**Hand-over note: three-arm delta robot**

I visited a small packing-machine maker that sells through dealers. It wants its own three-arm delta parallel robot with a turning tool, to lift wrapped goods from one belt and set them on another. It expects to sell 100 a year.

- **Load and reach:** 3 kg including gripper, over a 1400 mm circle. The tool face works 950 to 1200 mm below the mounting face.
- **Pace:** 10 g with full load inside the middle 900 mm, for up to a tenth of the running time. It may run slower further out.
- **Tool:** turns 180 degrees either way. Half a turn takes 0.25 s with 0.01 kg m² on it.
- **Repeatability:** 0.2 mm.
- **Gantry, already in production:** eight M10 threads on a 150 mm circle round a 110 mm opening, through which the gripper's air line comes. It carries 90 kg at most.
- **Grippers, the maker's own range:** six M4 on a 35 mm circle, an 8 mm pilot and a 3 mm dowel.
- **Surroundings:** dry hall, 5 to 40 °C, some carton dust, no wash-down. No open grease above the goods.
- **Collisions:** operators will drive it into things. A dealer's fitter must put it back together, and change worn joint parts, on the gantry with hand tools.
- **Safety:** it works behind a guard, with a category 1 stop to ISO 10218-1. The arms must hold when power goes, and a trapped person must be freed without the drives.
- **Supply:** 230 V, from a cabinet beside the gantry that is quoted separately.

Dealers need a price that leaves the maker a factory cost of about €9,000 without the cabinet. The maker is a machine shop with two fitters. It has €5,000 for tooling in the first year, jigs included.

**Design reasoning**

**What 10 g means at the tool**

The payload is 3 kg. I allow 1.5 kg for the platform with its drive, and half of three 0.72 kg rod pairs, 1.1 kg. That makes 5.6 kg, and 5.6 × 98 = 549 N at 10 g. Acting 1.2 m below the gantry, this is 659 N m, or 2 × 659 / (8 × 0.075) = 2.2 kN on the worst M10 screw, whose proof load in class 8.8 is 34 kN. The gantry joint is easy. The arms and ball joints are not.

**Reaching 700 mm to every side**

The shoulders lie on a 200 mm radius. The arms are 445 mm long, the rods 1100 mm, and each pair of platform balls lies on a line 55 mm from the tool axis. At 700 mm sideways a rod tilts asin(700/1100) = 39.5 degrees. Rods of 950 mm would be lighter but would tilt 47.5 degrees, and the joints allow 40. Over the whole working space the arms swing from -46.6 to +76 degrees, just within their -47 to +99.

A smaller platform is tempting, but with 50 mm in place of 55 the balls of neighbouring arms come within 28.6 mm of each other, and the cups are 28 mm across. At 55 mm the balls are 37 mm apart.

**Turning the tool without a telescopic shaft**

A motor on the frame would need a sliding shaft with two universal joints. Its length would change from about 920 to 1360 mm, and it would lean up to 37 degrees. That is a wearing part above the goods. I put a bought 100 W servo with a 10:1 planetary gearbox on the platform instead. Its 0.72 kg costs 71 N of the 549.

Half a turn in 0.25 s needs 201 rad/s², so 2.0 N m for 0.01 kg m². The drive gives 3.0 N m rated and 9.0 peak. The speed peaks at 1440 degrees/s of the 1800 available.

**Shoulder drives**

With the platform central and the arms level, a sideways 10 g puts 549 / (1.5 × 0.536) = 683 N on one rod pair. On a lever of 0.399 m that is 272 N m. Accelerating the motor's rotor and the arm adds about 75, so the shoulder needs about 350 N m.

A direct-drive motor of that torque would break the cost aim. A bought 2 kW servo with a 20:1 planetary gearbox gives 7.7 × 20 × 0.95 = 146 N m rated and 418 peak, and the gearbox allows 500 in acceleration. A tenth of the time at peak averages 418 × √0.1 = 132 N m, inside the rating.

**Holding the arm on its shaft**

A plain key won't do. 418 N m on a 32 mm shaft is 26 kN, and on the key's 3 × 22 mm flank that is 396 MPa, above the yield of 6061-T6. A bought double-cone locking assembly, 32 × 60 mm, holds 570 N m by friction. Ten M5 screws draw it up through a thrust flange. The key stays, but only to set the arm's angle.

**Arms and rods**

The arm is a 64 × 60 mm carbon tube. Peak torque means 935 N at the elbow, so 308 N m where the tube leaves the hub, and 53 MPa. An aluminium tube of that size would weigh 413 g against 236. The tubes are bought cut to length, bonded, and riveted with 18 rivets at the hub and 8 at the elbow.

The rods are 18 × 14 mm carbon tubes. Taking 70 GPa, they buckle at 1.9 kN. I estimate 690 N on a rod in the middle 900 mm and 1000 N at full reach, both still to be tested.

**Joints that tilt 40 degrees, run dry and let go**

Ordinary closed rod ends don't tilt this far, and they break in a collision. I use 20 mm balls in open half cups, held on by sprung links between the two rods of a pair. A crash pulls the cups off.

Each spring gives 85 + 18.4 × 11 = 287 N. Against 690 N along a rod that tilts 24 degrees sideways, the force still points atan(287 × cos 24 / 690) = 21 degrees inside the cup's rim, before the rod's own inertia. The links act 51 mm from the balls and bend each rod with 14.6 N m, or 40 MPa.

The cup liners and link bushes are bearing acetal with PTFE and need no grease. The rod ends are 7075-T6, because the thin cup is stretched at every pick.

The links turn on 4 mm pins that slide into the rod ends by hand. A cone-point M4 screw in a dimple holds each pin, and a slot in the pin's end lets a screwdriver turn the dimple to the screw. Pressed pins would have to go back to the bench whenever a link bush wears.

**A frame without castings**

Castings for the frame, hubs, elbows and platform would suit thousands. At 100 robots a year their patterns would eat the €5,000. So the frame is three boxes, 175 × 175 × 84 mm, milled from 6061-T6 and screwed between a 24 mm base plate and a 16 mm tie plate. Milling asks for round pocket corners, here 8.5 mm, and faces that a cutter reaches from both ends and the sides. A drive's 418 N m over a screw pitch of 122 mm is 3.4 kN on two M8.

Hubs, elbows and platform are milled too. Studs, rod ends, bushes and spring sleeves are turned. Stirrups and brackets are laser-cut and bent. The money for tooling goes into bonding and drilling jigs.

**Cables and stopping**

Each motor has one screened hybrid cable. Four sockets sit on a bracket at the frame, M17 for the shoulders and M15 for the tool, so a shoulder plug can't go into the tool's socket. The tool's cable runs in a 12 mm hose along one arm and one rod. Printed guides turn it into a free loop at each joint.

The shoulder motors have 9 N m brakes, 180 N m at the arm. Three buttons on the bracket, one for each shoulder, release them with 24 V from the cabinet. It comes from a battery there, or nobody could be freed while the mains are off. The three brakes draw 2.4 A, so ten minutes take 0.4 Ah. The cabinet brakes the arms under control before it removes torque.

**Assembly and service**

1. Dowel and screw the boxes, with their gearboxes in, to the base plate, and close the frame with the tie plate.
2. Fit adapters and motors. A plugged side hole reaches each shaft clamp.
3. Clamp on the bonded arms.
4. Fit the platform and rods, then hook in the springs with a puller.
5. Tie in the hose and zero the axes.

A worn liner is driven out with a punch through a 4 mm hole in the cup's back. For worn link bushes the fitter unhooks the spring, loosens the pin's screw, draws the pin and fits a spare stirrup, which comes with its bushes in. The motors come off on the gantry.

**Check against the brief**

- **3 kg, 1400 mm circle, 950 to 1200 mm down:** reach and height are met by geometry, with only 0.4 degrees to spare in the arms' swing and 0.5 in the joints' tilt. At full reach the liners run near their limit, an estimated 32 of 35 MPa, so the controller holds each rod to 1000 N. The liners and the ball studs' seats are to be tested at that load.
- **10 g in the middle 900 mm:** missed at its edge. At the deepest point the far arm needs about 364 + 96 = 460 N m against 418, so the controller drops to roughly 9 g there. Met at the centre. To hold 10 g at the edge too, the shoulder servos need at least 460 / (20 × 0.95) = 24.2 N m at peak in place of 22, more if their rotors are heavier, and a rating to match, which adds cost and weight. Whether the gearbox's 500 N m still covers that peak must be checked with the servo chosen.
- **A tenth of the time:** not shown yet. The peaks alone take 132 of 146 N m, so the rest of the cycle may average no more than about 65 N m, which has to be worked out for the maker's real picks.
- **Tool turn:** met, 2.0 of 3.0 N m, and 180 degrees either way.
- **0.2 mm repeatability:** missed on paper. The gearbox's 3 arcmin is 0.39 mm at the elbow when the load reverses. Gearboxes of 1 arcmin wouldn't be enough: on the 0.399 m lever that is 0.116 mm along each rod pair, and the central tool could still shift 4 × 0.116 / (3 × 0.536) = 0.29 mm sideways. Each arm needs an encoder of its own on the arm's side of the gearbox, so that the controller can correct the play, which adds cost; what is left at the tool is then to be tested.
- **Gantry and gripper patterns:** met as far as the brief gives them, with eight M10 clearance holes on 150 mm round a 110 mm opening, and six M4 on 35 mm round an 8 mm pilot. The 3 mm dowel hole is drawn on an 18 mm circle, a place that the maker has yet to confirm. At the top of the working space the elbows rise about 250 mm above the mounting face, some 500 mm out from the axis, so the gantry must leave them room there.
- **90 kg:** met by estimate as drawn, 78 kg, or 81 with the load. The stronger servos, arm encoders and end stops must share the other 9 kg.
- **Surroundings:** no open grease, met. The frame has no covers, so it must stay out of wash-down. Temperature and dust are to be tested.
- **Collisions and site repair:** collisions are to be tested. Liners, balls and link bushes can be changed on the gantry, with a spring puller and hand tools.
- **Stop, holding and release:** the brakes hold without power. At full reach the platform and load ask about 60 N × 0.447 m = 27 N m of one arm, and its own weight about 5 more, against 180. The buttons work without the drives and, on the cabinet's battery, without the mains. The battery belongs in the cabinet's quote. The category 1 stop is to be tested with the cabinet. There are no mechanical end stops, so the arm limits rest on the controller. Each arm needs a fixed stop just beyond either end of its swing, sized for the blow of a runaway motor, which is still to be worked out. The model that follows doesn't have these stops yet, nor the stronger servos and the arm encoders asked for above, and it can't be released without them.
- **230 V supply:** open. The motors suit it, but the cabinet is planned for 3 × 230 V mains, so the maker must be asked whether three phases are there. If not, the drives' supply has to be worked out afresh.
- **Hose loops:** room to the nearest link is an estimated 6 mm at the elbow and 10 at the platform, to be tested.
- **€9,000 and €5,000:** not costed. Before release, quotes, machining times and jigs must be added up, with the missing servos, encoders and stops included. Bought drives and tubes, and parts from plate, billet and bar, help to keep within both sums.

design.py (build123d, millimetres) builds the pieces and their assembly, and ends with product, the parts list, where each made piece names the folder of its shop programs. Its other words: bodies: what moves as one, the first standing still; joins: how the copies of a body hold; joints: a tree, each at 0 in the pose drawn; loops: pins that close a linkage; couples: gears, screws, belts and cables; springs: their two ends; cables: drawn only; order: each copy with the way it comes from, and how far; show: about six seconds of the product at work; stands: false if it is held, hung or bolted down; mounted: what a wall, door or bench holds; yearly: how many are made in a year; spec: the ratings, loads, sizes and flows of such a product; drives: what moves each axis; tools: tool points with their payload; tolerances: datums, sizes and fits that matter, by piece. Part 1 of 4:

FILE: design.py
import math

from build123d import *


# The robot stands on its mounting face, platform up; in service it hangs the other way round.
# Leg 1 points to -y. Drive and arm pieces are drawn with Z along the shoulder axis toward the motor,
# X toward the robot's middle and Y toward the platform.

# ---- Kinematics
LEGS = (0, 120, 240)
SHOULDER_R = 200
ARM_L = 445                     # along the tube, to the elbow balls
LUG_H = 43                      # elbow balls above the tube's axis
ROD_L = 1100
PLATFORM_R = 55
ROD_SPACING = 116
SHOULDER_RANGE = (-47, 99)
MID_STROKE = 40                 # an arm has its whole range when the other two stand here
SWAY = 40                       # sideways swing of the rods at full reach
PAYLOAD_KG = 3

# ---- Threads and fits
PITCH = {3: 0.5, 4: 0.7, 5: 0.8, 8: 1.25}
TAP_DRILL = {3: 2.5, 4: 3.3, 5: 4.2, 8: 6.8}
CLEARANCE = {3: 3.4, 4: 4.5, 5: 5.5, 8: 9, 10: 11}
COUNTERBORE = {3: 6, 4: 8, 5: 9, 8: 15, 10: 17}
DRILL_POINT = 140
LEAD_IN, SMALL_LEAD_IN, CHAMFER = 0.5, 0.3, 1
SLIP = 0.02                     # off the shaft of a located fit
PIN_PRESS = 0.03                # off the reamed hole of a dowel pin
BOND = 0.2                      # glue gap, on the diameter

# ---- Frame
BASE_T, PAD_H, TIE_T = 24, 2, 16
OPENING_D = 110
PLATE_CORNER_R = 6.5            # inside corners of the plates
MOUNT_PCD, MOUNT_N, MOUNT_START, MOUNT_SINK = 150, 8, 30, 11
BOX, BOX_DEPTH, BOX_WALL, BOX_FLOOR = 175, 84, 12, 16
BOX_FACE = 42                   # from the arm's middle plane
BOX_CORNER_R = 8.5              # corners of the pocket
BOX_SCREWS = (42, 122)          # pitch across and along the box
BOX_GRIP = 8                    # plate under a box screw's head
DOWEL_D, DOWEL_L, DOWEL_PITCH, DOWEL_IN_BOX = 10, 24, 51, 10
DOWEL_SLOT_L, DOWEL_SLOT_W = 12, DOWEL_D + 3 * SLIP  # the box's second dowel only clocks it
ZERO_SLOT_W, ZERO_SLOT_DEPTH = 9, 2
ZERO_STEP_W, ZERO_STEP_DEPTH, ZERO_STEP_END = 7, 1, 82.5        # a shallow step beside the inner slot
SHOULDER_Z = BASE_T + BOX / 2
BOX_MIDDLE = BOX_FACE + BOX_DEPTH / 2
DOWEL_Z = BASE_T + DOWEL_IN_BOX - DOWEL_L

# ---- Gearbox, size 115: servo flange 145/110 with four M8, keyed shaft 32 (DIN 6885 key 10 x 8, DIN 332 centre M12)
SPIGOT_D, FLANGE_PCD = 110, 145
GEAR_SQ, GEAR_FLANGE_D, GEAR_FLANGE_T, GEAR_BODY_D, GEAR_BODY_L = 118, 160, 12, 137, 72
STAGE_SQ, STAGE_D, STAGE_START, STAGE_SEAM, STAGE_END = 96, 110, 88, 110, 122
NECK_D, GEAR_L, NECK_PILOT_D, NECK_PCD = 85, 146, 56, 67
SHAFT_D, SHAFT_L, JOURNAL_D = 32, 70, 40
KEY_W, KEY_H, KEY_L, KEY_SEAT, KEYWAY_TO = 10, 8, 32, 5, 19.3
SUN_D, FAST_RING_D, SLOW_RING_D = 24, 72, 96         # pitch circles, module 1
FAST_RATIO, SLOW_RATIO = 1 + FAST_RING_D / SUN_D, 1 + SLOW_RING_D / SUN_D
SLOW_GEARS, FAST_GEARS = (47, 24), (89, 18)          # start and face width
PLANET_PIN_D = 12
MESH = 0.2                      # gears are drawn as pitch cylinders with this gap
OUTPUT_BEARING = (JOURNAL_D, 68, 19)                 # 32008
OUTPUT_BEARINGS_AT, OUTPUT_SEAL_AT = (-7, 17), -15
OUTPUT_NUT_D = 50               # ring nut M40 x 1.5, on which the output seal runs
NUT_PIN_D, NUT_PIN_DEPTH = 2.5, 3                    # its holes for the pin spanner
INPUT_BEARING, INPUT_BEARING_AT = (35, 55, 10), 124  # 6907
INPUT_SEAL_AT = 136
CLAMP_D, CLAMP_OFFSET, CLAMP_AT = 50, 18, 6.5        # clamp hub, its screw from the adapter's face
GEAR_Z = BOX_FACE + BOX_FLOOR

# ---- Motor adapter and servo: square 120, servo flange 145/110 with four M8, shaft 22 x 55
MOTOR_SQ, MOTOR_CORNER = 120, 7
ADAPTER_T, ADAPTER_RECESS, ADAPTER_POCKET_D, ADAPTER_FLOOR = 24, 6, 84, 12
ADAPTER_THREAD, PLUG_THREAD = 17, 10
MOTOR_FLANGE_T, MOTOR_BODY_END, MOTOR_CAP_END, MOTOR_L = 10, 179, 223, 227
BODY_NOTCH, CAP_NOTCH = 41, 45
MOTOR_SHAFT_D, MOTOR_SHAFT_L = 22, 55
STATOR_D, STATOR_BORE, STATOR_AT, STATOR_L, END_TURNS, SLOTS, POLES = 104, 62, 42, 85, 14, 12, 10
AIR_GAP = 0.7
FRONT_BEARING, FRONT_BEARING_AT = (25, 52, 15), 6    # 6205
REAR_BEARING, REAR_BEARING_AT = (20, 47, 14), 148    # 6204
BRAKE_D, BRAKE_AT, BRAKE_L = 80, 163, 30
ENCODER_D, ENCODER_L = 48, 18
LEAD_WAY_R = 46                 # the leads' way through the rear shield
SOCKET_AT, SOCKET_OUT, SOCKET_D, SOCKET_L, SOCKET_STUB = 203, 24, 18, 36, 1
PLUG_D, PLUG_L = 20, 34
MOTOR_RATED, MOTOR_PEAK, MOTOR_RPM, EFFICIENCY = 7.7, 22, 2500, 0.95
ADAPTER_Z = GEAR_Z + GEAR_L
MOTOR_Z = ADAPTER_Z + ADAPTER_T

# ---- Upper arm
HUB_D, HUB_HALF, HUB_OUTER, HUB_BLEND = 84, 39, -35.5, 8
HUB_NOTCH_AT = 36               # the notch for the zeroing gauge runs from here out through the rim
THRUST_T, THRUST_GAP, THRUST_BORE = 3, 1.5, 28       # the gap is what is left when the screws are tight
HUB_SCREWS, HUB_PCD, HUB_SCREW_SINK = 10, 46, 5.5
# Double-cone locking assembly 32 x 60: ten M5 draw its cones together with 90 kN, and it holds 570 N m and 35 kN along the shaft
# by friction, at 56 MPa on the hub. The key only clocks the arm
LOCK_D, LOCK_L, LOCK_CONE_L, LOCK_SLOPE = 60, 30, 12, 10
LOCK_RING_T, LOCK_SET_BACK, LOCK_SLIT = 1, 1, 2      # the rings' thin ends stand back from the cones' faces
LOCK_DRAW = 0.5                 # each cone's way from loose to tight
LOCK_GRIP = 0.08                # the rings are drawn wedged into shaft and hub, which give way by about as much
COLLAR_D, HUB_COLLAR_END = 69, 116
TUBE_D, TUBE_WALL, TUBE_START = 64, 2, 52
HOLLOW_D, HUB_HOLLOW_END, ELBOW_END_WALL = 56, 44, 4
RIVET_D, RIVET_HOLE, RIVET_PITCH, RIVET_EDGE = 4, 4.1, 21, 11
RIVET_FLAT, RIVET_FLAT_R, RIVET_SINK, SIDE_RIVET_SINK = 9, 2, 0.8, 0.4
HUB_ROWS, ELBOW_ROWS, ELBOW_SIDE_ROWS = range(0, 360, 60), (150, 210), (90, 270)    # degrees from Y
ELBOW_W, ELBOW_L, LUG_R, LUG_BLEND, LUG_SLOPE, VENT_D = 67, 55, 12.5, 15, 35, 2
THRUST_FACE, LOCK_AT = HUB_OUTER - THRUST_GAP - THRUST_T, HUB_HALF - SHAFT_L
LOCK_SEAT = LOCK_AT + LOCK_L + LOCK_DRAW
THRUST_L = LOCK_AT - THRUST_FACE
THRUST_LIP = THRUST_L - THRUST_GAP                   # the lip that covers the shaft's end
THRUST_BOSS_D, THRUST_ROOM_D = LOCK_D - 0.5, SHAFT_D + 1
HUB_RIVETS = [HUB_COLLAR_END - RIVET_EDGE - RIVET_PITCH * i for i in range(3)]
ELBOW_RIVETS = [ELBOW_L - RIVET_EDGE - RIVET_PITCH * i for i in range(2)]
ELBOW_END = ARM_L + LUG_R
TUBE_L = ARM_L - TUBE_START

# ---- Ball joints
CROSS_D, CROSS_L, CROSS_THREAD = 15, 85, 14
SET_PITCH, SET_FLAT_W, SET_FLAT_DEPTH = 21, 5, 1
DIMPLE_DEPTH, CONE_TIP_D = 1.7, 0.4                  # the middle screw's cone point centres the cross shaft
BALL_D, BALL_NECK_D, NECK_FILLET, HEX_AF, HEX_T, HEX_BLANK_D = 20, 10, 1, 14, 4, 16
STUD_D, STUD_THREAD, STUD_RELIEF_D, STUD_RELIEF_L = 8, 12, 6, 2.5       # M8 with a DIN 76 relief
BALL_PLAY = 0.12                # on the diameter, before the liner is pressed in
SEAT_D, LINER_PRESS = 23, 0.04  # a half sphere about the ball's centre, so the cup has an even wall
CATCH_D, CATCH_AT, CATCH_W = 23.8, 1.2, 2                       # the groove that holds the liner
BARB_PLAY, BARB_BACK = 0.1, 30  # the liner's barb in that groove, and the angle of its back
LINER_SLIT = 2.5                # lets the liner close by more than its barb stands out
LINER_VENT_D = 5                # lets dirt and air out of the cup
CUP_D, CUP_STRAIGHT, CUP_CONE_END, CUP_FLAT_END = 28, 9, 15, 14
CUP_ROOT_R = 4                  # where the cup's face runs into the slope to the shank
SHANK_D, SHANK_END = 20, 61
KNOCK_OUT_D, KNOCK_OUT_AT = 4, 4                                # a punch drives a worn liner out here
ROD_D, ROD_BORE = 18, 14        # the springs bend a rod with 14.6 N m, which is 40 MPa in the tube
SPIGOT_L, ROD_END_BORE, ROD_END_BORE_DEPTH = 36, 8, 68          # 64 MPa in the spigot, and 5 MPa on its glue
BALL_OUT = (ROD_SPACING - CROSS_L) / 2

# ---- Spring links
LINK_AT = 51                    # from the ball centre
PIN_D, PIN_L = 4, 35
# A cone-point screw in the pin's dimple holds it, so that it slides in and out by hand. The screw's hole leaves about 30 MPa in the
# rod end, and three times that at its edge
PIN_DIMPLE, PIN_SLOT, PIN_SCREW_L = 1, 0.8, 8
STIRRUP_T, STIRRUP_W, STIRRUP_SPAN, STIRRUP_REACH, STIRRUP_BEND_R, STIRRUP_SLANT = 3, 8, 32, 24.5, 4, 52
EYE_D, BUSH_D, BUSH_FLANGE_D, BUSH_BORE, BUSH_L, BUSH_PLAY = 11, 6, 9, 4.15, 6.3, 0.2
BUSH_PRESS = 0.08               # in the reamed eye, which closes the bore to a running fit on the pin
SLEEVE_D, SLEEVE_L, SLEEVE_CAP_D, SLEEVE_CAP_T = 25, 63, 22.5, 4
SLEEVE_BORE, SLEEVE_END_T, SLEEVE_HOLE, CAP_SPIGOT, CAP_PRESS = 20.5, 1.5, 17, 5, 0.07   # a chamber 64 long, centred on the coils
DAMPER_BORE, DAMPER_D, DAMPER_W = 19.5, 22.5, 5.5               # a rubber ring on the coils keeps the sleeve from rattling
DAMPER_GROOVE_D, DAMPER_GROOVE_W = 22.4, 6
SPRING_D, SPRING_WIRE, SPRING_COILS = 20, 3.2, 10.5
HOOK_R, HOOK_RETURN = 5, 2                                      # open hooks
# A spring pulls 287 N as fitted, and 360 N while it is hooked in. 3 kg at 10 g put up to 690 N on a rod within a radius of 450: the
# resultant lies 21 degrees inside the cup's rim, and the liner bears 17 MPa. At full reach it is 1000 N, 13 degrees and 32 MPa, and the ball
# stays seated. Only at the far edge of the working space, where an arm is nearly stretched, does the controller have to hold a rod to that
SPRING_FREE, SPRING_FITTED = 37, 48                             # over the coils
SPRING_RATE, SPRING_INITIAL = 18.4, 85                          # N/mm and N
DAMPER_AT = (SLEEVE_L - SLEEVE_CAP_T) / 2
BUSH_FLANGE_T = STIRRUP_SPAN / 2 - STIRRUP_T - SHANK_D / 2 - BUSH_PLAY
# The corners of the stirrup's V, on its outside
STIRRUP_OUTER_R = STIRRUP_BEND_R + STIRRUP_T
STIRRUP_APEX = STIRRUP_REACH + STIRRUP_OUTER_R * (1 / math.sin(math.radians(STIRRUP_SLANT)) - 1)
STIRRUP_KNEE = STIRRUP_APEX - STIRRUP_SPAN / 2 / math.tan(math.radians(STIRRUP_SLANT))
# Where a hook's centre lies when both edges of the stirrup bear in it
HOOK_AT = ROD_SPACING / 2 - STIRRUP_REACH + STIRRUP_T - math.sqrt(HOOK_R ** 2 - (STIRRUP_W / 2) ** 2)

# ---- Platform and rotation drive
PLATFORM_T, PLATFORM_LUG_AF, PLATFORM_LUG_L, PLATFORM_FILLET = 12, 25, 60, 3.1
TURN_ANGLE = -30                # the drive's socket side, from +x
TURN_SQ, TURN_CORNER, TURN_SPIGOT_D, TURN_SPIGOT_L, TURN_PCD, TURN_SCREW_SINK = 36, 1.5, 32, 13, 43, 3.2
TURN_GEAR_L, TURN_MOTOR_AT, TURN_STATOR_AT, TURN_SHIELD_AT, TURN_CAP_AT, TURN_L = 22, 49, 56, 86, 94, 111
# The gearbox has a flange output, in one piece with its shaft. 3 kg at 10 g, 50 beyond the tool face, bend the journal with 23 N m:
# 70 MPa, or 155 in its shoulder's fillet, where the steel endures 300; the front bearing takes 1.1 kN of the 2.5 that it bears
TURN_BEARING, TURN_BEARINGS_AT = (15, 28, 7), (-17, 2)          # angular contact 7902, back to back
TURN_NECK_D, TURN_SHOULDER_D, TURN_SEAL_W = 20, 18.5, 4         # the shoulder bears on the inner ring alone
TURN_FLANGE_D, TURN_FLANGE_T, TURN_FLANGE_THREAD = 26, 9, 6     # it goes through the platform's bore
TURN_NUT_D, TURN_NUT_T, TURN_STUB_D, TURN_STUB_L = 21, 3, 8, 10 # the bearings' nut, and the carrier's serrated stub
TURN_SUN_D, TURN_RING_D = 3, 27                      # pitch circles, module 0.25
TURN_STATOR_D, TURN_STATOR_BORE = 32, 18.6
TURN_GEARS, TURN_RING_OUT = (-33, 10), 31            # start and face width; the ring gear's outside
TURN_MOTOR_BEARING = (5, 13, 4) # 695
TURN_CAP_WALL = 7.5             # the encoder cap's end
TURN_RATIO = 1 + TURN_RING_D / TURN_SUN_D
TURN_RATED, TURN_PEAK, TURN_RPM = 0.32, 0.95, 3000
TOOL_D, TOOL_T, TOOL_FACE, TOOL_FLAT = 42, 11, 32, 0.8
TOOL_PCD, TOOL_START, TOOL_SINK, TOOL_PILOT_D = 35, 30, 3, 8
# Four M3 clamp the tool flange to the output with 13 kN. The joint gapes at 46 N m and slips at 17; the duty is 17 N m of bending and 9 of torque
TOOL_INNER_PCD, TOOL_SCREW_SINK = 18, 3.4
TOOL_RECESS = 2                 # centres it on the output
TOOL_DOWEL_D, TOOL_DOWEL_L, TOOL_DOWEL_DEPTH = 3, 8, 5          # a dowel in its back clocks it, and a hole in its face clocks the tool

# ---- Connector bracket behind the first drive box
BRACKET_T, BRACKET_W, BRACKET_H, BRACKET_FOOT, BRACKET_BEND_R = 3, 72, 102, 43, 3
BRACKET_AT, BRACKET_SCREWS_AT, PLATE_THREAD = (104, -68), (23, 35), 12
PANEL_PITCH, PANEL_LOW, PANEL_SOCKET_L = 34, 23, 20
PANEL_THREAD, TURN_PANEL_THREAD = 17, 15             # a shoulder's plug doesn't fit the rotation motor's socket
PANEL_FLAT, PANEL_PLAY = 0.7, 0.2                    # a flat on each socket and in its hole keeps it from turning
BUTTON_PITCH, BUTTON_AT, BUTTON_THREAD, BUTTON_L = 24, 88, 12, 14        # a brake release button for each shoulder
BUTTON_LEAD_D, BUTTON_LEAD_AT = 3, 11
EARTH_STUDS = ((44, -100), (86, 8))                  # for the lead from socket 1, and for the cabinet's earth lead
EARTH_WASHER_T, EARTH_LUG_T, EARTH_LUG_OUT, EARTH_LUG_H = 0.6, 1, 12, 11

# ---- Cables with their clips and ties
MAIN_CABLE_D, TURN_CABLE_D, EARTH_WIRE_D = 10, 8, 4
HOSE_D = 12                     # the rotation cable's protective hose
CLIP_T, CLIP_W, CLIP_OUT = 1, 12, 13
CLIPS_AT = ((45, 90, -90), (-90, -51, 0), (-45, -51, 0))        # x, y and the cable's heading
SADDLES_AT, ARM_CABLE_ROW = (170, 260, 350), 270                # on the arm's side away from the drive box
SADDLE_T, SADDLE_W, SADDLE_L, SADDLE_H = 1.5, 16, 20, 5
TIE_W, TIE_THICK, ROD_TIES = 3.6, 1, 6
ROD_RUN, ROD_RUN_ANGLES = (165, 760), (165, 60)                 # where the hose meets and leaves the rod: from the elbow, and round from the other rod

# ---- Cable guides, which turn the hose off the rod toward its two loops
ELBOW_GUIDE, WRIST_GUIDE = (60, 20), (80, 30)                   # degrees of the turn, and the straight behind it
GUIDE_R, GUIDE_T, GUIDE_POST, GUIDE_CRADLE, GUIDE_TIP_R = 50, 16, 8, 1.5, 4
GUIDE_TOE, GUIDE_HEEL, GUIDE_FOOT_T, GUIDE_FOOT_WRAP, GUIDE_FILLET = 15, 24, 4, 2.5, 8

# ---- Cable holder on the rotation motor's end
HOLDER_T, HOLDER_W, HOLDER_H, HOLDER_FOOT, HOLDER_BEND_R = 3, 28, 32, 26, 3
HOLDER_SCREWS = (12, 19)        # pitch and place of its screws
HOLDER_LEAN, HOLDER_CABLE_R = 30, 40                            # its clip leans the cable toward the tool's axis
CLINCH_HOLE = 6.4               # for a self-clinching nut M5

ELBOW_Z = SHOULDER_Z + LUG_H
LEAN = math.degrees(math.asin((SHOULDER_R + ARM_L - PLATFORM_R) / ROD_L))
PLATFORM_Z = ELBOW_Z + ROD_L * math.cos(math.radians(LEAN))
UP = (Align.CENTER, Align.CENTER, Align.MIN)
DOWN = (Align.CENTER, Align.CENTER, Align.MAX)


# ---------------------------------------------------------------- helpers
def polar(radius, angle):
    return radius * math.cos(math.radians(angle)), radius * math.sin(math.radians(angle))


def circle_of(pcd, count, start=0):
    return [polar(pcd / 2, start + 360 * i / count) for i in range(count)]


def turned(point, angle):
    x, y, _ = Vector(*point).rotate(Axis.Z, angle)
    return x, y


def half_section(*points):
    """Half the section of a round piece, as (radius, z), to revolve about Z."""
    with BuildSketch(Plane.XZ) as section:
        Polygon(*points, align=None)
    return section.sketch


def point_depth(d):
    return d / 2 / math.tan(math.radians(DRILL_POINT / 2))


def drilled_depth(size, thread):
    return thread + 3 * PITCH[size]


def tapped(size, thread):
    """The room of a blind tapped hole that goes down from z = 0."""
    core, deep = TAP_DRILL[size] / 2, drilled_depth(size, thread)
    with BuildPart() as hole:
        revolve(half_section((0, 0), (size / 2, 0), (size / 2, -thread), (core, -thread), (core, -deep),
                             (0, -deep - point_depth(2 * core))), Axis.Z)
    return hole.part


def bored(d, depth, both_ends=False):
    """The room of a bore that goes down from z = 0, with a lead-in at its mouth."""
    r = d / 2
    far = [(r, LEAD_IN - depth), (r + LEAD_IN, -depth)] if both_ends else [(r, -depth)]
    with BuildPart() as hole:
        revolve(half_section((0, 0), (r + LEAD_IN, 0), (r, -LEAD_IN), *far, (0, -depth)), Axis.Z)
    return hole.part


def sunk(size, sink, through):
    """The room of a counterbored screw hole that goes down from z = 0."""
    with BuildPart() as hole:
        Cylinder(COUNTERBORE[size] / 2, sink, align=DOWN)
        Cylinder(CLEARANCE[size] / 2, through, align=DOWN)
    return hole.part


def rivet_seat():
    """The room of a rivet's square seat, whose floor is z = 0, and of its hole."""
    with BuildPart() as seat:
        with BuildSketch():
            RectangleRounded(RIVET_FLAT, RIVET_FLAT, RIVET_FLAT_R)
        extrude(amount=2 * RIVET_SINK)
        Cylinder(RIVET_HOLE / 2, 2 * TUBE_WALL, align=DOWN)
    return seat.part


def ring(bore, d, length):
    with BuildPart() as part:
        Cylinder(d / 2, length, align=UP)
        Cylinder(bore / 2, length, align=UP, mode=Mode.SUBTRACT)
    return part.part


def square_in_circle(side, d, z):
    with BuildSketch(Plane.XY.offset(z)) as section:
        Rectangle(side, side)
        Circle(d / 2, mode=Mode.INTERSECT)
    return section.sketch


def cut_square(side, corner, z):
    with BuildSketch(Plane.XY.offset(z)) as section:
        Rectangle(side, side)
        chamfer(section.vertices(), corner)
    return section.sketch


def angle_section(foot, height, t, r):
    """A sheet with one bend, in the YZ plane: its foot lies on z = 0 and points to +y."""
    with BuildSketch(Plane.YZ) as section:
        Polygon((foot, 0), (foot, t), (t, t), (t, height), (0, height), (0, 0), align=None)
        fillet(section.vertices().sort_by_distance((t, t, 0))[0], r)
        fillet(section.vertices().sort_by_distance((0, 0, 0))[0], r + t)
    return section.sketch


def on_collar(x, row, radius):
    """A place on a collar that lies along X: Z points outward, row degrees from Y."""
    return Pos(x, 0, 0) * Rot(row - 90, 0, 0) * Pos(0, 0, radius)


FLIP = Rot(180, 0, 0)
FLANGE_HOLES = circle_of(FLANGE_PCD, 4, 45)
NECK_HOLES = circle_of(NECK_PCD, 4)
HUB_HOLES = circle_of(HUB_PCD, HUB_SCREWS)
TURN_HOLES = circle_of(TURN_PCD, 4, 45)
MOUNT_HOLES = circle_of(MOUNT_PCD, MOUNT_N, MOUNT_START)
BOX_HOLES = [(i * BOX_SCREWS[0] / 2, j * BOX_SCREWS[1] / 2) for i in (-1, 1) for j in (-1, 1)]
PLATE_HOLES = [turned((BOX_MIDDLE + x, y - SHOULDER_R), leg) for leg in LEGS for x, y in BOX_HOLES]
DOWEL_HOLES = [turned((BOX_MIDDLE, j * DOWEL_PITCH / 2 - SHOULDER_R), leg) for leg in LEGS for j in (-1, 1)]
BRACKET_HOLES = [(0, y) for y in BRACKET_SCREWS_AT]
PANEL_HOLES = [(i * PANEL_PITCH / 2, PANEL_LOW + row * PANEL_PITCH) for i, row in ((-1, 0), (1, 1), (1, 0), (-1, 1))]
PANEL_THREADS = [PANEL_THREAD] * 3 + [TURN_PANEL_THREAD]
HOLDER_HOLES = [(i * HOLDER_SCREWS[0] / 2, HOLDER_SCREWS[1]) for i in (-1, 1)]
BUTTON_HOLES = [(i * BUTTON_PITCH, BUTTON_AT) for i in (-1, 0, 1)]
CLIP_SCREWS = [(x + polar(CLIP_OUT, heading - 90)[0], y + polar(CLIP_OUT, heading - 90)[1]) for x, y, heading in CLIPS_AT]
PLATE_THREADS = [*((BRACKET_AT[0] - y, BRACKET_AT[1]) for y in BRACKET_SCREWS_AT), *CLIP_SCREWS, *EARTH_STUDS]
SET_FLATS = (-SET_PITCH, SET_PITCH)
SET_SCREWS = sorted((0, *SET_FLATS))
HUB_RIVET_PLACES = [on_collar(-x, row, COLLAR_D / 2 - RIVET_SINK) for row in HUB_ROWS for x in HUB_RIVETS]
ELBOW_RIVET_PLACES = [on_collar(x, row, COLLAR_D / 2 - RIVET_SINK) for row in ELBOW_ROWS for x in ELBOW_RIVETS]
SIDE_RIVET_PLACES = [on_collar(x, row, ELBOW_W / 2 - SIDE_RIVET_SINK) for row in ELBOW_SIDE_ROWS for x in ELBOW_RIVETS]


# ---------------------------------------------------------------- frame
def plate_outline():
    inner, outer, back = BOX / 2 - SHOULDER_R, -BOX / 2 - SHOULDER_R, BOX_FACE + BOX_DEPTH
    corners = [(BOX_FACE, inner), (BOX_FACE, outer), (back, outer), (back, inner)]
    with BuildSketch() as outline:
        Polygon(*[turned(corner, leg) for leg in LEGS for corner in corners], align=None)
        fillet(outline.vertices().sort_by_distance((0, 0, 0))[:3], PLATE_CORNER_R)
    return outline.sketch


def make_base_plate():
    with BuildPart() as plate:
        extrude(plate_outline(), BASE_T)
        # The feet stand back from the mounting face
        for leg in LEGS:
            with Locations(Rot(0, 0, leg) * Pos(BOX_MIDDLE, -SHOULDER_R, 0)):
                Box(BOX_DEPTH + 4 * PLATE_CORNER_R, BOX, PAD_H, align=UP, mode=Mode.SUBTRACT)
        Cylinder(OPENING_D / 2, BASE_T, align=UP, mode=Mode.SUBTRACT)
        with Locations([(x, y, BASE_T) for x, y in MOUNT_HOLES]):
            add(sunk(10, MOUNT_SINK, BASE_T), mode=Mode.SUBTRACT)
        with Locations([Pos(x, y, 0) * FLIP for x, y in PLATE_HOLES]):
            add(sunk(8, BASE_T - BOX_GRIP, BASE_T), mode=Mode.SUBTRACT)
        with Locations([(x, y, BASE_T) for x, y in DOWEL_HOLES]):
            add(bored(DOWEL_D - PIN_PRESS, BASE_T), mode=Mode.SUBTRACT)
        with Locations([(x, y, BASE_T) for x, y in PLATE_THREADS]):     # for bracket, clips and earth
            add(tapped(5, PLATE_THREAD), mode=Mode.SUBTRACT)
    return plate.part


def make_tie_plate():
    with BuildPart() as plate:
        extrude(plate_outline(), TIE_T)
        Cylinder(OPENING_D / 2, TIE_T, align=UP, mode=Mode.SUBTRACT)
        with Locations([(x, y, TIE_T) for x, y in PLATE_HOLES]):
            add(sunk(8, TIE_T - BOX_GRIP, TIE_T), mode=Mode.SUBTRACT)
    return plate.part


def make_drive_box():
    """z = 0 is the face toward the arm."""
    with BuildPart() as box:
        Box(BOX, BOX, BOX_DEPTH, align=UP)
        with BuildSketch(Plane.XY.offset(BOX_FLOOR)):
            RectangleRounded(BOX - 2 * BOX_WALL, BOX - 2 * BOX_WALL, BOX_CORNER_R)
        extrude(amount=BOX_DEPTH, mode=Mode.SUBTRACT)
        with Locations((0, 0, BOX_FLOOR)):
            add(bored(SPIGOT_D, BOX_FLOOR), mode=Mode.SUBTRACT)
        with Locations(FLANGE_HOLES):
            Cylinder(8 / 2, BOX_FLOOR, align=UP, mode=Mode.SUBTRACT)
        # Slots for the zeroing gauge
        with PolarLocations(BOX / 2, 2, angular_range=180):
            Box(BOX / 2, ZERO_SLOT_W, ZERO_SLOT_DEPTH, align=UP, mode=Mode.SUBTRACT)
        with BuildSketch():
            with Locations((ZERO_STEP_END / 2, -ZERO_STEP_W)):
                SlotOverall(ZERO_STEP_END, ZERO_SLOT_W)
        extrude(amount=ZERO_STEP_DEPTH, mode=Mode.SUBTRACT)
        for side in (-1, 1):
            with Locations([Pos(x, side * BOX / 2, BOX_DEPTH / 2 + z) * Rot(-90 * side, 0, 0) for z, x in BOX_HOLES]):
                Cylinder(8 / 2, BOX_WALL, align=DOWN, mode=Mode.SUBTRACT)
        hole, slot = (Pos(i * DOWEL_PITCH / 2, -BOX / 2, BOX_DEPTH / 2) * Rot(90, 0, 0) for i in (-1, 1))
        with Locations(hole):
            add(bored(DOWEL_D, BOX_WALL), mode=Mode.SUBTRACT)
        with BuildSketch(Plane(slot)):
            SlotOverall(DOWEL_SLOT_L, DOWEL_SLOT_W)
        extrude(amount=-BOX_WALL, mode=Mode.SUBTRACT)
        chamfer(box.edges(Select.LAST).group_by(Axis.Y)[0], LEAD_IN)
    return box.part


def make_motor_adapter():
    """z = 0 is the face on the gearbox."""
    with BuildPart() as adapter:
        extrude(cut_square(MOTOR_SQ, MOTOR_CORNER, 0), ADAPTER_T)
        with Locations((0, 0, ADAPTER_T)):
            add(bored(SPIGOT_D, ADAPTER_RECESS), mode=Mode.SUBTRACT)
            Cylinder(ADAPTER_POCKET_D / 2, ADAPTER_T - ADAPTER_FLOOR, align=DOWN, mode=Mode.SUBTRACT)
        with Locations(FLIP):
            add(bored(NECK_PILOT_D, ADAPTER_FLOOR), mode=Mode.SUBTRACT)
        with Locations(NECK_HOLES):
            Cylinder(CLEARANCE[5] / 2, ADAPTER_FLOOR, align=UP, mode=Mode.SUBTRACT)
        with Locations([(x, y, ADAPTER_T) for x, y in FLANGE_HOLES]):
            add(tapped(8, ADAPTER_THREAD), mode=Mode.SUBTRACT)
        # Way for the key to the clamp screw, tapped for its plug
        with Locations(Pos(MOTOR_SQ / 2, -CLAMP_OFFSET, CLAMP_AT) * Rot(0, 90, 0)):
            Cylinder(8 / 2, PLUG_THREAD, align=DOWN, mode=Mode.SUBTRACT)
            Cylinder(TAP_DRILL[8] / 2, MOTOR_SQ / 2, align=DOWN, mode=Mode.SUBTRACT)
    return adapter.part


def make_connector_bracket():
    """An angle of sheet: its foot points to +y, and the cabinet's plugs come from -y"""
    with BuildPart() as bracket:
        extrude(angle_section(BRACKET_FOOT, BRACKET_H, BRACKET_T, BRACKET_BEND_R), BRACKET_W / 2, both=True)
        with Locations(BRACKET_HOLES):
            Cylinder(CLEARANCE[5] / 2, BRACKET_T, align=UP, mode=Mode.SUBTRACT)
        with BuildSketch(Plane.XZ):
            for (x, z), d in zip(PANEL_HOLES, PANEL_THREADS):
                r = d / 2 + PANEL_PLAY
                with Locations((x, z)):
                    Circle(r)
                with Locations((x + r, z)):
                    Rectangle(2 * PANEL_FLAT, d, mode=Mode.SUBTRACT)
            with Locations(BUTTON_HOLES):
                Circle(BUTTON_THREAD / 2 + PANEL_PLAY)
        extrude(amount=-BRACKET_T, mode=Mode.SUBTRACT)
    return bracket.part


# ---------------------------------------------------------------- upper arm
def hub_outside():
    """Barrel and collar, blended into each other."""
    with BuildPart() as hub:
        Cylinder(HUB_D / 2, HUB_D + 4 * HUB_BLEND)
        with BuildSketch(Plane.YZ):
            Circle(COLLAR_D / 2)
        extrude(amount=-HUB_COLLAR_END)
        fillet(hub.edges().filter_by(GeomType.BSPLINE), HUB_BLEND)
        with Locations((0, 0, HUB_OUTER)):
            Box(4 * HUB_COLLAR_END, 2 * HUB_D, HUB_HALF - HUB_OUTER, align=UP, mode=Mode.INTERSECT)
    return hub.part


def make_shoulder_hub():
    """z = 0 is the arm's middle plane; the collar points to -x."""
    length = HUB_HALF - HUB_OUTER
    with BuildPart() as hub:
        add(hub_outside())
        # Shaft seat with its keyway, and the seat of the locking rings
        with Locations((0, 0, HUB_HALF)):
            add(bored(SHAFT_D, length), mode=Mode.SUBTRACT)
        with Locations((0, -KEYWAY_TO / 2, 0)):
            Box(KEY_W, KEYWAY_TO, 2 * HUB_HALF, mode=Mode.SUBTRACT)
        with Locations(Pos(0, 0, HUB_OUTER) * FLIP):
            add(bored(LOCK_D, LOCK_SEAT - HUB_OUTER), mode=Mode.SUBTRACT)
        with BuildSketch(Plane.XY.offset(HUB_HALF)):
            SlotCenterPoint((0, HUB_D / 2), (0, HUB_NOTCH_AT), ZERO_SLOT_W)
        extrude(amount=-ZERO_SLOT_DEPTH, mode=Mode.SUBTRACT)
        # Tube seat, and the hollow behind it
        with Locations(Pos(-HUB_COLLAR_END, 0, 0) * Rot(0, -90, 0)):
            add(bored(TUBE_D + BOND, HUB_COLLAR_END - TUBE_START), mode=Mode.SUBTRACT)
            Cylinder(HOLLOW_D / 2, HUB_COLLAR_END - HUB_HOLLOW_END, align=DOWN, mode=Mode.SUBTRACT)
        with Locations(HUB_RIVET_PLACES):
            add(rivet_seat(), mode=Mode.SUBTRACT)
    return hub.part


def make_thrust_flange():
    """z = 0 is its outer face; its boss bears on the front locking cone, and nothing else of it touches."""
    boss, room = THRUST_BOSS_D / 2, THRUST_ROOM_D / 2
    with BuildPart() as flange:
        revolve(half_section(
            (THRUST_BORE / 2, 0), (HUB_D / 2 - CHAMFER, 0), (HUB_D / 2, CHAMFER), (HUB_D / 2, THRUST_T), (boss, THRUST_T),
            (boss, THRUST_L - LEAD_IN), (boss - LEAD_IN, THRUST_L), (room, THRUST_L), (room, THRUST_LIP), (THRUST_BORE / 2, THRUST_LIP)), Axis.Z)
        with Locations([Pos(x, y, 0) * FLIP for x, y in HUB_HOLES]):
            add(sunk(5, HUB_SCREW_SINK, THRUST_L), mode=Mode.SUBTRACT)
    return flange.part


def make_arm_tube():
    """Roll-wrapped carbon tube, cut to length."""
    # It comes with one row of holes at each end, drilled in one setting, which clocks the elbow to the hub;
    # the other rows are drilled through the collars after bonding
    with BuildPart() as tube:
        with BuildSketch(Plane.YZ.offset(-TUBE_START)):
            Circle(TUBE_D / 2)
            Circle(TUBE_D / 2 - TUBE_WALL, mode=Mode.SUBTRACT)
        extrude(amount=-TUBE_L)
        with Locations(HUB_RIVET_PLACES + [Pos(-ELBOW_END, 0, 0) * p for p in ELBOW_RIVET_PLACES + SIDE_RIVET_PLACES]):
            Cylinder(RIVET_HOLE / 2, 4 * TUBE_WALL, align=DOWN, mode=Mode.SUBTRACT)
    return tube.part


def make_elbow():
    """x = 0 is the end face; the collar points to +x, the lug to +y."""
    r, inner, top = COLLAR_D / 2, 2 * LUG_R, LUG_H + LUG_R
    with BuildPart() as elbow:
        # Collar, blend and lug, turned about the tube's axis
        with BuildSketch(Plane.XY) as section:
            Polygon((0, 0), (ELBOW_L, 0), (ELBOW_L, r - CHAMFER), (ELBOW_L - CHAMFER, r), (inner, r), (inner, 2 * top), (0, 2 * top), align=None)
            fillet(section.vertices().sort_by_distance((inner, r, 0))[0], LUG_BLEND)
        revolve(axis=Axis.X)
        with BuildSketch(Plane.YZ):
            Circle(r + 1)
            Rectangle(top + 1, ELBOW_W, align=(Align.MIN, Align.CENTER))
            Rectangle(4 * top, ELBOW_W, mode=Mode.INTERSECT)
        extrude(amount=ELBOW_L, mode=Mode.INTERSECT)
        with BuildSketch(Plane.YZ):
            Rectangle(2 * r, 4 * r, align=(Align.MAX, Align.CENTER))
            Circle(r, mode=Mode.SUBTRACT)
        extrude(amount=ELBOW_L, mode=Mode.SUBTRACT)
        # The lug's round back
        crest = Vector(LUG_R, LUG_H) + Vector(*polar(LUG_R, LUG_SLOPE))
        run_out = crest + Vector(*polar(LUG_R / 2, LUG_SLOPE - 90))
        with BuildSketch(Plane.XY):
            with BuildLine():
                RadiusArc((0, LUG_H), crest, LUG_R)
                Polyline(crest, run_out, (run_out.X, top + 2), (-1, top + 2), (-1, LUG_H), (0, LUG_H))
            make_face()
        extrude(amount=ELBOW_W, both=True, mode=Mode.SUBTRACT)
        with Locations(Pos(ELBOW_L, 0, 0) * Rot(0, 90, 0)):
            add(bored(TUBE_D + BOND, ELBOW_L - LUG_R), mode=Mode.SUBTRACT)
            Cylinder(HOLLOW_D / 2, ELBOW_L - ELBOW_END_WALL, align=DOWN, mode=Mode.SUBTRACT)
            Cylinder(VENT_D / 2, ELBOW_L, align=DOWN, mode=Mode.SUBTRACT)
        with Locations((LUG_R, LUG_H, ELBOW_W / 2)):
            add(bored(CROSS_D, ELBOW_W, both_ends=True), mode=Mode.SUBTRACT)
        with Locations([Pos(0, LUG_H, z) * Rot(0, 90, 0) for z in SET_SCREWS]):
            Cylinder(4 / 2, 2 * LUG_R, mode=Mode.SUBTRACT)
        with Locations(ELBOW_RIVET_PLACES + SIDE_RIVET_PLACES):
            add(rivet_seat(), mode=Mode.SUBTRACT)
    return elbow.part


# ---------------------------------------------------------------- ball joints and forearms
def make_cross_shaft():
    """Along Z; its dimple and its two flats face +x."""
    with BuildPart() as shaft:
        Cylinder((CROSS_D - SLIP) / 2, CROSS_L)
        chamfer(shaft.edges().filter_by(GeomType.CIRCLE), LEAD_IN)
        with Locations(Pos(0, 0, CROSS_L / 2), Pos(0, 0, -CROSS_L / 2) * FLIP):
            add(tapped(8, CROSS_THREAD), mode=Mode.SUBTRACT)
        with Locations([(CROSS_D / 2, 0, z) for z in SET_FLATS]):
            Box(2 * SET_FLAT_DEPTH, CROSS_D, SET_FLAT_W, mode=Mode.SUBTRACT)
        with Locations(Pos(CROSS_D / 2, 0, 0) * Rot(0, 90, 0)):
            Cone(0, DIMPLE_DEPTH, DIMPLE_DEPTH, align=DOWN, mode=Mode.SUBTRACT)
    return shaft.part


def ball_stud_section():
    """z = 0 is the shoulder that seats on the cross shaft."""
    r, neck, shank = BALL_D / 2, BALL_NECK_D / 2, STUD_D / 2
    waist = (neck, BALL_OUT - math.sqrt(r * r - neck * neck))
    with BuildSketch(Plane.XZ) as section:
        with BuildLine():
            Polyline((0, BALL_OUT + r), (0, -STUD_THREAD), (shank - CHAMFER, -STUD_THREAD), (shank, CHAMFER - STUD_THREAD), (shank, 0),
                     (HEX_BLANK_D / 2, 0), (HEX_BLANK_D / 2, HEX_T), (neck, HEX_T), waist)
            RadiusArc(waist, (0, BALL_OUT + r), -r)
        make_face()
        fillet([v for v in section.vertices() if abs(v.X - neck) < 0.01], NECK_FILLET)
        with Locations((STUD_RELIEF_D / 2, 0)):
            RectangleRounded(STUD_D, STUD_RELIEF_L, NECK_FILLET, align=(Align.MIN, Align.MAX), mode=Mode.SUBTRACT)
    return section.sketch


def make_ball_stud():
    with BuildPart() as stud:
        revolve(ball_stud_section(), Axis.Z)
        with PolarLocations(HEX_AF / 2 + 1, 6):
            Box(2, HEX_AF, HEX_T, align=UP, mode=Mode.SUBTRACT)
    return stud.part


def seat_section(d):
    """The liner's seat, down from the cup's rim at z = 0: a half sphere, straight as far as the groove."""
    with BuildSketch(Plane.XZ) as section:
        Circle(d / 2)
        Rectangle(d, d, align=(Align.MIN, Align.MAX), mode=Mode.INTERSECT)
        Rectangle(d / 2, CATCH_AT, align=(Align.MIN, Align.MAX))
    return section.sketch


LINER_D, BARB_D = SEAT_D + LINER_PRESS, CATCH_D - BARB_PLAY
BARB_TOP, BARB_FOOT = -CATCH_AT, BARB_PLAY - CATCH_AT - CATCH_W
BARB_CREST = BARB_TOP - (BARB_D - LINER_D) / 2 / math.tan(math.radians(BARB_BACK))
BARB_FOOT_D = math.sqrt(LINER_D ** 2 - 4 * BARB_FOOT ** 2)


def make_cup_liner():
    """Slit from rim to vent, so that a thumb snaps its barb into the groove of the cup and a pin pushes it out; the ball keeps it spread."""
    with BuildPart() as liner:
        revolve(seat_section(LINER_D), Axis.Z)
        revolve(half_section((0, BARB_TOP), (LINER_D / 2, BARB_TOP), (BARB_D / 2, BARB_CREST), (BARB_FOOT_D / 2, BARB_FOOT), (0, BARB_FOOT)), Axis.Z)
        Sphere((BALL_D + BALL_PLAY) / 2, mode=Mode.SUBTRACT)
        Cylinder(LINER_VENT_D / 2, LINER_D, align=DOWN, mode=Mode.SUBTRACT)
        Box(LINER_SLIT, BARB_D, LINER_D, align=(Align.CENTER, Align.MIN, Align.MAX), mode=Mode.SUBTRACT)
    return liner.part


def rod_end_section():
    r, spigot, end = CUP_D / 2, (ROD_BORE - BOND) / 2, SHANK_END + SPIGOT_L
    with BuildSketch(Plane.XZ) as section:
        with BuildLine():
            RadiusArc((0, -r), (r, 0), -r)
            Polyline((r, 0), (r, CUP_STRAIGHT), (SHANK_D / 2, CUP_CONE_END), (SHANK_D / 2, SHANK_END - LEAD_IN),
                     (SHANK_D / 2 - LEAD_IN, SHANK_END), (spigot, SHANK_END), (spigot, end - LEAD_IN), (spigot - LEAD_IN, end), (0, end), (0, -r))
        make_face()
    return section.sketch


def make_rod_end():
    """The ball's centre is the origin; the rod runs along +z, the cup opens to +x."""
    end, floor = SHANK_END + SPIGOT_L, SHANK_END + SPIGOT_L - ROD_END_BORE_DEPTH
    with BuildPart() as rod_end:
        revolve(rod_end_section(), Axis.Z)
        with BuildSketch(Plane.XZ) as opening:
            Polygon((0, -CUP_D), (CUP_D, -CUP_D), (CUP_D, CUP_FLAT_END + CUP_D), (0, CUP_FLAT_END), align=None)
            fillet(opening.vertices().sort_by_distance((0, CUP_FLAT_END, 0))[0], CUP_ROOT_R)
        extrude(amount=CUP_D, both=True, mode=Mode.SUBTRACT)
        revolve(seat_section(SEAT_D).rotate(Axis.Y, 90), Axis.X, mode=Mode.SUBTRACT)
        with Locations(Rot(0, 90, 0)):
            Cone(SEAT_D / 2, SEAT_D / 2 + SMALL_LEAD_IN, SMALL_LEAD_IN, align=DOWN, mode=Mode.SUBTRACT)
            with Locations((0, 0, -CATCH_AT)):
                Cylinder(CATCH_D / 2, CATCH_W, align=DOWN, mode=Mode.SUBTRACT)
        revolve(half_section((0, floor - point_depth(ROD_END_BORE)), (ROD_END_BORE / 2, floor), (ROD_END_BORE / 2, end), (0, end)),
                Axis.Z, mode=Mode.SUBTRACT)
        with Locations(Pos(0, 0, KNOCK_OUT_AT) * Rot(0, 90, 0)):
            Cylinder(KNOCK_OUT_D / 2, CUP_D, align=DOWN, mode=Mode.SUBTRACT)
        with Locations(Pos(0, -SHANK_D / 2, LINK_AT) * Rot(90, 0, 0)):
            add(bored(PIN_D + SLIP, SHANK_D, both_ends=True), mode=Mode.SUBTRACT)
        with Locations(Pos(-SHANK_D / 2, 0, LINK_AT) * Rot(0, -90, 0)):         # M4 for the pin's screw
            Cylinder(4 / 2, SHANK_D / 2, align=DOWN, mode=Mode.SUBTRACT)
    return rod_end.part

def make_stirrup():
    """It pivots about Y at the origin; the spring hooks into its tip at +x."""
    half, t = STIRRUP_SPAN / 2, STIRRUP_T
    knee, apex = STIRRUP_KNEE - t * math.tan(math.radians(STIRRUP_SLANT / 2)), STIRRUP_APEX - t / math.sin(math.radians(STIRRUP_SLANT))
    outside = [(STIRRUP_KNEE, -half), (STIRRUP_APEX, 0), (STIRRUP_KNEE, half)]
    inside = [(knee, half - t), (apex, 0), (knee, t - half)]
    with BuildPart() as stirrup:
        with BuildSketch() as section:
            Polygon((-EYE_D, -half), *outside, (-EYE_D, half), (-EYE_D, half - t), *inside, (-EYE_D, t - half), align=None)
            for corners, radius in ((outside, STIRRUP_OUTER_R), (inside, STIRRUP_BEND_R)):
                fillet([section.vertices().sort_by_distance((x, y, 0))[0] for x, y in corners], radius)
        extrude(amount=EYE_D, both=True)
        with BuildSketch(Plane.XZ):
            Circle(EYE_D / 2)
            Rectangle(2 * STIRRUP_REACH, STIRRUP_W, align=(Align.MIN, Align.CENTER))
            Circle(BUSH_D / 2, mode=Mode.SUBTRACT)
        extrude(amount=STIRRUP_SPAN, both=True, mode=Mode.INTERSECT)
    return stirrup.part


def make_pivot_bush():
    """Pressed into the stirrup's eye, it turns on the pin; its flange spaces the stirrup from the rod end."""
    r, bore = (BUSH_D + BUSH_PRESS) / 2, BUSH_BORE / 2
    with BuildPart() as bush:
        revolve(half_section((bore, 0), (BUSH_FLANGE_D / 2, 0), (BUSH_FLANGE_D / 2, BUSH_FLANGE_T), (r, BUSH_FLANGE_T), (r, BUSH_L - SMALL_LEAD_IN),
                             (r - SMALL_LEAD_IN, BUSH_L), (bore + SMALL_LEAD_IN, BUSH_L), (bore, BUSH_L - SMALL_LEAD_IN)), Axis.Z)
    return bush.part


def make_spring_sleeve():
    """z = 0 is its open end."""
    r, bore, seat, floor = SLEEVE_D / 2, SLEEVE_BORE / 2, SLEEVE_CAP_D / 2, SLEEVE_L - SLEEVE_END_T
    with BuildPart() as sleeve:
        revolve(half_section((seat + SMALL_LEAD_IN, 0), (r - LEAD_IN, 0), (r, LEAD_IN), (r, SLEEVE_L - CHAMFER), (r - CHAMFER, SLEEVE_L),
                             (SLEEVE_HOLE / 2, SLEEVE_L), (SLEEVE_HOLE / 2, floor), (bore, floor), (bore, CAP_SPIGOT), (seat, CAP_SPIGOT),
                             (seat, SMALL_LEAD_IN)), Axis.Z)
        with Locations((0, 0, DAMPER_AT)):
            Cylinder(DAMPER_GROOVE_D / 2, DAMPER_GROOVE_W, mode=Mode.SUBTRACT)
    return sleeve.part


def make_sleeve_cap():
    """A cup, pressed into the sleeve up to the step there; z = 0 is the sleeve's end."""
    r, bore, hole, floor = (SLEEVE_CAP_D + CAP_PRESS) / 2, SLEEVE_BORE / 2, SLEEVE_HOLE / 2, SLEEVE_END_T - SLEEVE_CAP_T
    with BuildPart() as cap:
        revolve(half_section((hole, -SLEEVE_CAP_T), (r - CHAMFER, -SLEEVE_CAP_T), (r, CHAMFER - SLEEVE_CAP_T), (r, CAP_SPIGOT - SMALL_LEAD_IN),
                             (r - SMALL_LEAD_IN, CAP_SPIGOT), (bore, CAP_SPIGOT), (bore, floor), (hole, floor)), Axis.Z)
    return cap.part


def make_tension_spring():
    """Along Z as fitted, with a hook at each end in the YZ plane; both are open toward +y."""
    coil, hook, half = (SPRING_D - SPRING_WIRE) / 2, HOOK_R + SPRING_WIRE / 2, (SPRING_FITTED - SPRING_WIRE) / 2
    with BuildPart() as spring:
        with BuildLine() as wire:
            helix = Helix(2 * half / SPRING_COILS, 2 * half, coil, center=(0, 0, -half))
            for end, way in ((0, -1), (1, 1)):
                neck, bend = Vector(0, -hook, way * (half + 7)), way * HOOK_AT
                Spline(helix @ end, neck, tangents=(way * (helix % end), (0, 0, way)))
                Line(neck, (0, -hook, bend))
                ThreePointArc((0, -hook, bend), (0, 0, bend + way * hook), (0, hook, bend))
                Line((0, hook, bend), (0, hook, bend - way * HOOK_RETURN))
        path = wire.wire()
        with BuildSketch(Plane(path @ 0, z_dir=path % 0)):
            Circle(SPRING_WIRE / 2)
        sweep(path=path)
    return spring.part


# ---------------------------------------------------------------- platform
def platform_outline():
    """A hexagon with a lug on every other side."""
    inner, outer, half = PLATFORM_LUG_AF / 2 - PLATFORM_R, -PLATFORM_LUG_AF / 2 - PLATFORM_R, PLATFORM_LUG_L / 2
    root = -inner * math.tan(math.radians(30))
    corners = [(-root, inner), (-half, inner), (-half, outer), (half, outer), (half, inner), (root, inner)]
    with BuildSketch() as outline:
        Polygon(*[turned(corner, leg) for leg in LEGS for corner in corners], align=None)
        fillet(outline.vertices().sort_by_distance((0, 0, 0))[:6], PLATFORM_FILLET)
    return outline.sketch


def make_platform():
    """z = 0 is the plane of the six balls."""
    with BuildPart() as platform:
        extrude(platform_outline(), PLATFORM_T / 2, both=True)
        for leg in LEGS:
            lug = Rot(0, 0, leg) * Pos(0, -PLATFORM_R, 0)
            with BuildSketch(Plane(lug * Plane.YZ.location)):
                RegularPolygon(PLATFORM_LUG_AF / 2, 6, major_radius=False, rotation=30)
            extrude(amount=PLATFORM_LUG_L / 2, both=True)
            with Locations(lug * Pos(PLATFORM_LUG_L / 2, 0, 0) * Rot(0, 90, 0)):
                add(bored(CROSS_D, PLATFORM_LUG_L, both_ends=True), mode=Mode.SUBTRACT)
            with Locations([lug * Pos(x, 0, 0) * Rot(90, 0, 0) for x in SET_SCREWS]):
                Cylinder(4 / 2, PLATFORM_LUG_AF, align=UP, mode=Mode.SUBTRACT)
        with Locations(Pos(0, 0, -PLATFORM_T / 2) * FLIP):
            add(bored(TURN_SPIGOT_D, PLATFORM_T), mode=Mode.SUBTRACT)
        with Locations([(*turned(hole, TURN_ANGLE), PLATFORM_T / 2) for hole in TURN_HOLES]):
            add(sunk(3, TURN_SCREW_SINK, PLATFORM_T), mode=Mode.SUBTRACT)
    return platform.part


TOOL_HOLES = circle_of(TOOL_PCD, 6, TOOL_START)
TOOL_INNER_HOLES = circle_of(TOOL_INNER_PCD, 4)
TOOL_DOWEL_HOLE, FLANGE_DOWEL = circle_of(TOOL_INNER_PCD, 2, 45)
TOOL_WEB = TOOL_T - TOOL_RECESS


def make_tool_flange():
    """z = 0 is the tool's face, with the maker's own pattern: a pilot, six M4 and a dowel hole. Four sunk screws clamp it to the output."""
    r = TOOL_D / 2
    with BuildPart() as flange:
        revolve(half_section((0, 0), (r - LEAD_IN, 0), (r, -LEAD_IN), (r, LEAD_IN - TOOL_T), (r - LEAD_IN, -TOOL_T), (0, -TOOL_T)), Axis.Z)
        with Locations(Pos(0, 0, -TOOL_T) * FLIP):
            add(bored(TURN_FLANGE_D, TOOL_RECESS), mode=Mode.SUBTRACT)
        add(bored(TOOL_PILOT_D, TOOL_WEB), mode=Mode.SUBTRACT)
        with Locations((-r, 0, 0)):
            Box(2 * TOOL_FLAT, TOOL_D, TOOL_T, align=DOWN, mode=Mode.SUBTRACT)
        # The outer holes lie in notches that run out through the rim
        with BuildSketch():
            with PolarLocations(r, len(TOOL_HOLES), TOOL_START):
                SlotCenterToCenter(TOOL_D - TOOL_PCD, COUNTERBORE[4])
        extrude(amount=-TOOL_SINK, mode=Mode.SUBTRACT)
        with Locations(TOOL_HOLES):
            Cylinder(4 / 2, TOOL_T, align=DOWN, mode=Mode.SUBTRACT)
        with Locations(TOOL_INNER_HOLES):
            add(sunk(3, TOOL_SCREW_SINK, TOOL_WEB), mode=Mode.SUBTRACT)
        with Locations(TOOL_DOWEL_HOLE):
            add(bored(TOOL_DOWEL_D, TOOL_DOWEL_DEPTH), mode=Mode.SUBTRACT)
        with Locations(Pos(*FLANGE_DOWEL, -TOOL_WEB) * FLIP):
            add(bored(TOOL_DOWEL_D - PIN_PRESS, TOOL_DOWEL_DEPTH), mode=Mode.SUBTRACT)
    return flange.part


# ---------------------------------------------------------------- the rotation cable's guides
BESIDE_ARM, BESIDE_ROD = (TUBE_D + HOSE_D) / 2 + SADDLE_H, (ROD_D + HOSE_D) / 2
CRADLE_EDGE, POST_BACK = HOSE_D / 2 - GUIDE_CRADLE, HOSE_D / 2 + GUIDE_POST          # from the hose's middle
FOOT_EDGE, FOOT_TOP = ROD_D / 2 - GUIDE_FOOT_WRAP, ROD_D / 2 + GUIDE_FOOT_T          # from the rod's axis
# In the rotation drive's coordinates: the end of the cable's bend behind the plug, the clip there, and the holder
TURN_CABLE_OUT, CLIP_RISE = (TURN_SQ + TURN_CABLE_D) / 2 + CLIP_T, HOSE_D / 2 + CLIP_T
LEANING = Pos(TURN_CABLE_OUT - HOLDER_CABLE_R, 0, -TURN_L) * Rot(0, HOLDER_LEAN, 0) * Pos(HOLDER_CABLE_R, 0, 0)
ON_HOLDER = LEANING * Plane((0, CLIP_RISE, -CLIP_W / 2), x_dir=(0, 0, -1), z_dir=(0, -1, 0)).location
ON_TURN_CAP = Plane(((TURN_SQ - HOLDER_W) / 2, CLIP_RISE + HOLDER_T, -TURN_L), x_dir=(1, 0, 0), z_dir=(0, 0, -1)).location
HOLDER_NUT = (ON_TURN_CAP.inverse() * ON_HOLDER * Pos(0, -CLIP_OUT, -HOLDER_T)).position


def in_guide(turn, straight=0):
    """A place in the middle of the hose, that far round the bend and along the straight: Z runs with the hose, and the guide lies toward -y."""
    return Pos(0, BESIDE_ROD + GUIDE_R, 0) * Rot(-turn, 0, 0) * Pos(0, -GUIDE_R, straight)


def guide_corner(turn, straight, offset):
    _, y, z = (in_guide(turn, straight) * Pos(0, -offset, 0)).position
    return y, z


def guide_root(turn):
    """Where the post's back meets the foot, along the rod."""
    y, z = guide_corner(turn, 0, POST_BACK)
    return z - (y - FOOT_TOP) / math.tan(math.radians(turn))


def make_cable_guide(turn, straight):
    """Its foot is bonded and tied to the +y side of a rod that lies along Z; the hose leaves the rod at z = 0 and is tied to its post"""
    root, end = guide_root(turn), straight + GUIDE_TIP_R
    tip = [guide_corner(turn, end, offset) for offset in (CRADLE_EDGE, POST_BACK)]
    with BuildPart() as guide:
        with BuildSketch(Plane.YZ) as side:
            Polygon((FOOT_EDGE, GUIDE_TOE), (FOOT_TOP, GUIDE_TOE), guide_corner(turn, 0, CRADLE_EDGE), *tip, (FOOT_TOP, root), (FOOT_TOP, root + GUIDE_HEEL),
                    (FOOT_EDGE, root + GUIDE_HEEL), align=None)
            fillet([side.vertices().sort_by_distance((y, z, 0))[0] for y, z in tip], GUIDE_TIP_R)
            fillet(side.vertices().sort_by_distance((FOOT_TOP, root, 0))[0], GUIDE_FILLET)
            with Locations((BESIDE_ROD + GUIDE_R, 0)):
                Circle(GUIDE_R + CRADLE_EDGE, mode=Mode.SUBTRACT)
        extrude(amount=GUIDE_T / 2, both=True)
        Cylinder((ROD_D + BOND) / 2, root + GUIDE_HEEL, align=UP, mode=Mode.SUBTRACT)
        with BuildSketch(Plane(in_guide(0))):
            Circle(HOSE_D / 2)
        revolve(axis=Axis((0, BESIDE_ROD + GUIDE_R, 0), (-1, 0, 0)), revolution_arc=turn, mode=Mode.SUBTRACT)
        with Locations(in_guide(turn)):
            Cylinder(HOSE_D / 2, end, align=UP, mode=Mode.SUBTRACT)
    return guide.part


def make_cable_holder():
    """An angle of sheet: its foot lies on the rotation motor's end, and its upright carries the cable's clip"""
    with BuildPart() as holder:
        extrude(angle_section(HOLDER_FOOT, HOLDER_H, HOLDER_T, HOLDER_BEND_R), HOLDER_W / 2, both=True)
        with Locations(HOLDER_HOLES):
            Cylinder(CLEARANCE[3] / 2, HOLDER_T, align=UP, mode=Mode.SUBTRACT)
        with Locations(Pos(HOLDER_NUT) * Rot(-90, 0, 0)):
            Cylinder(CLINCH_HOLE / 2, HOLDER_T, align=UP, mode=Mode.SUBTRACT)
    return holder.part


# ---------------------------------------------------------------- bought: planetary gearbox (z = 0 on the box's floor)
SLOW_PLANET_D, FAST_PLANET_D = (SLOW_RING_D - SUN_D) / 2, (FAST_RING_D - SUN_D) / 2
SLOW_PINS, FAST_PINS = circle_of(SUN_D + SLOW_PLANET_D, 3), circle_of(SUN_D + FAST_PLANET_D, 3, 60)
SHAFT_SHOULDER = HUB_HALF - GEAR_Z
KEY_AT = SHAFT_SHOULDER - 3 - KEY_L / 2


def stage_corners():
    """The grooves of the screws that tie the input stage."""
    r, run_out = 9, 16
    with BuildPart() as groove:
        with BuildSketch(Plane.XZ):
            with Locations((0, STAGE_START + run_out)):
                Ellipse(r, run_out)
                Rectangle(2 * r, STAGE_END - STAGE_START, align=(Align.CENTER, Align.MIN))
            split(bisect_by=Plane.YZ)
        revolve(axis=Axis.Z)
    with BuildPart() as grooves:
        with PolarLocations(STAGE_D / 2 + 3, 4, start_angle=45):
            add(groove.part)
    return grooves.part
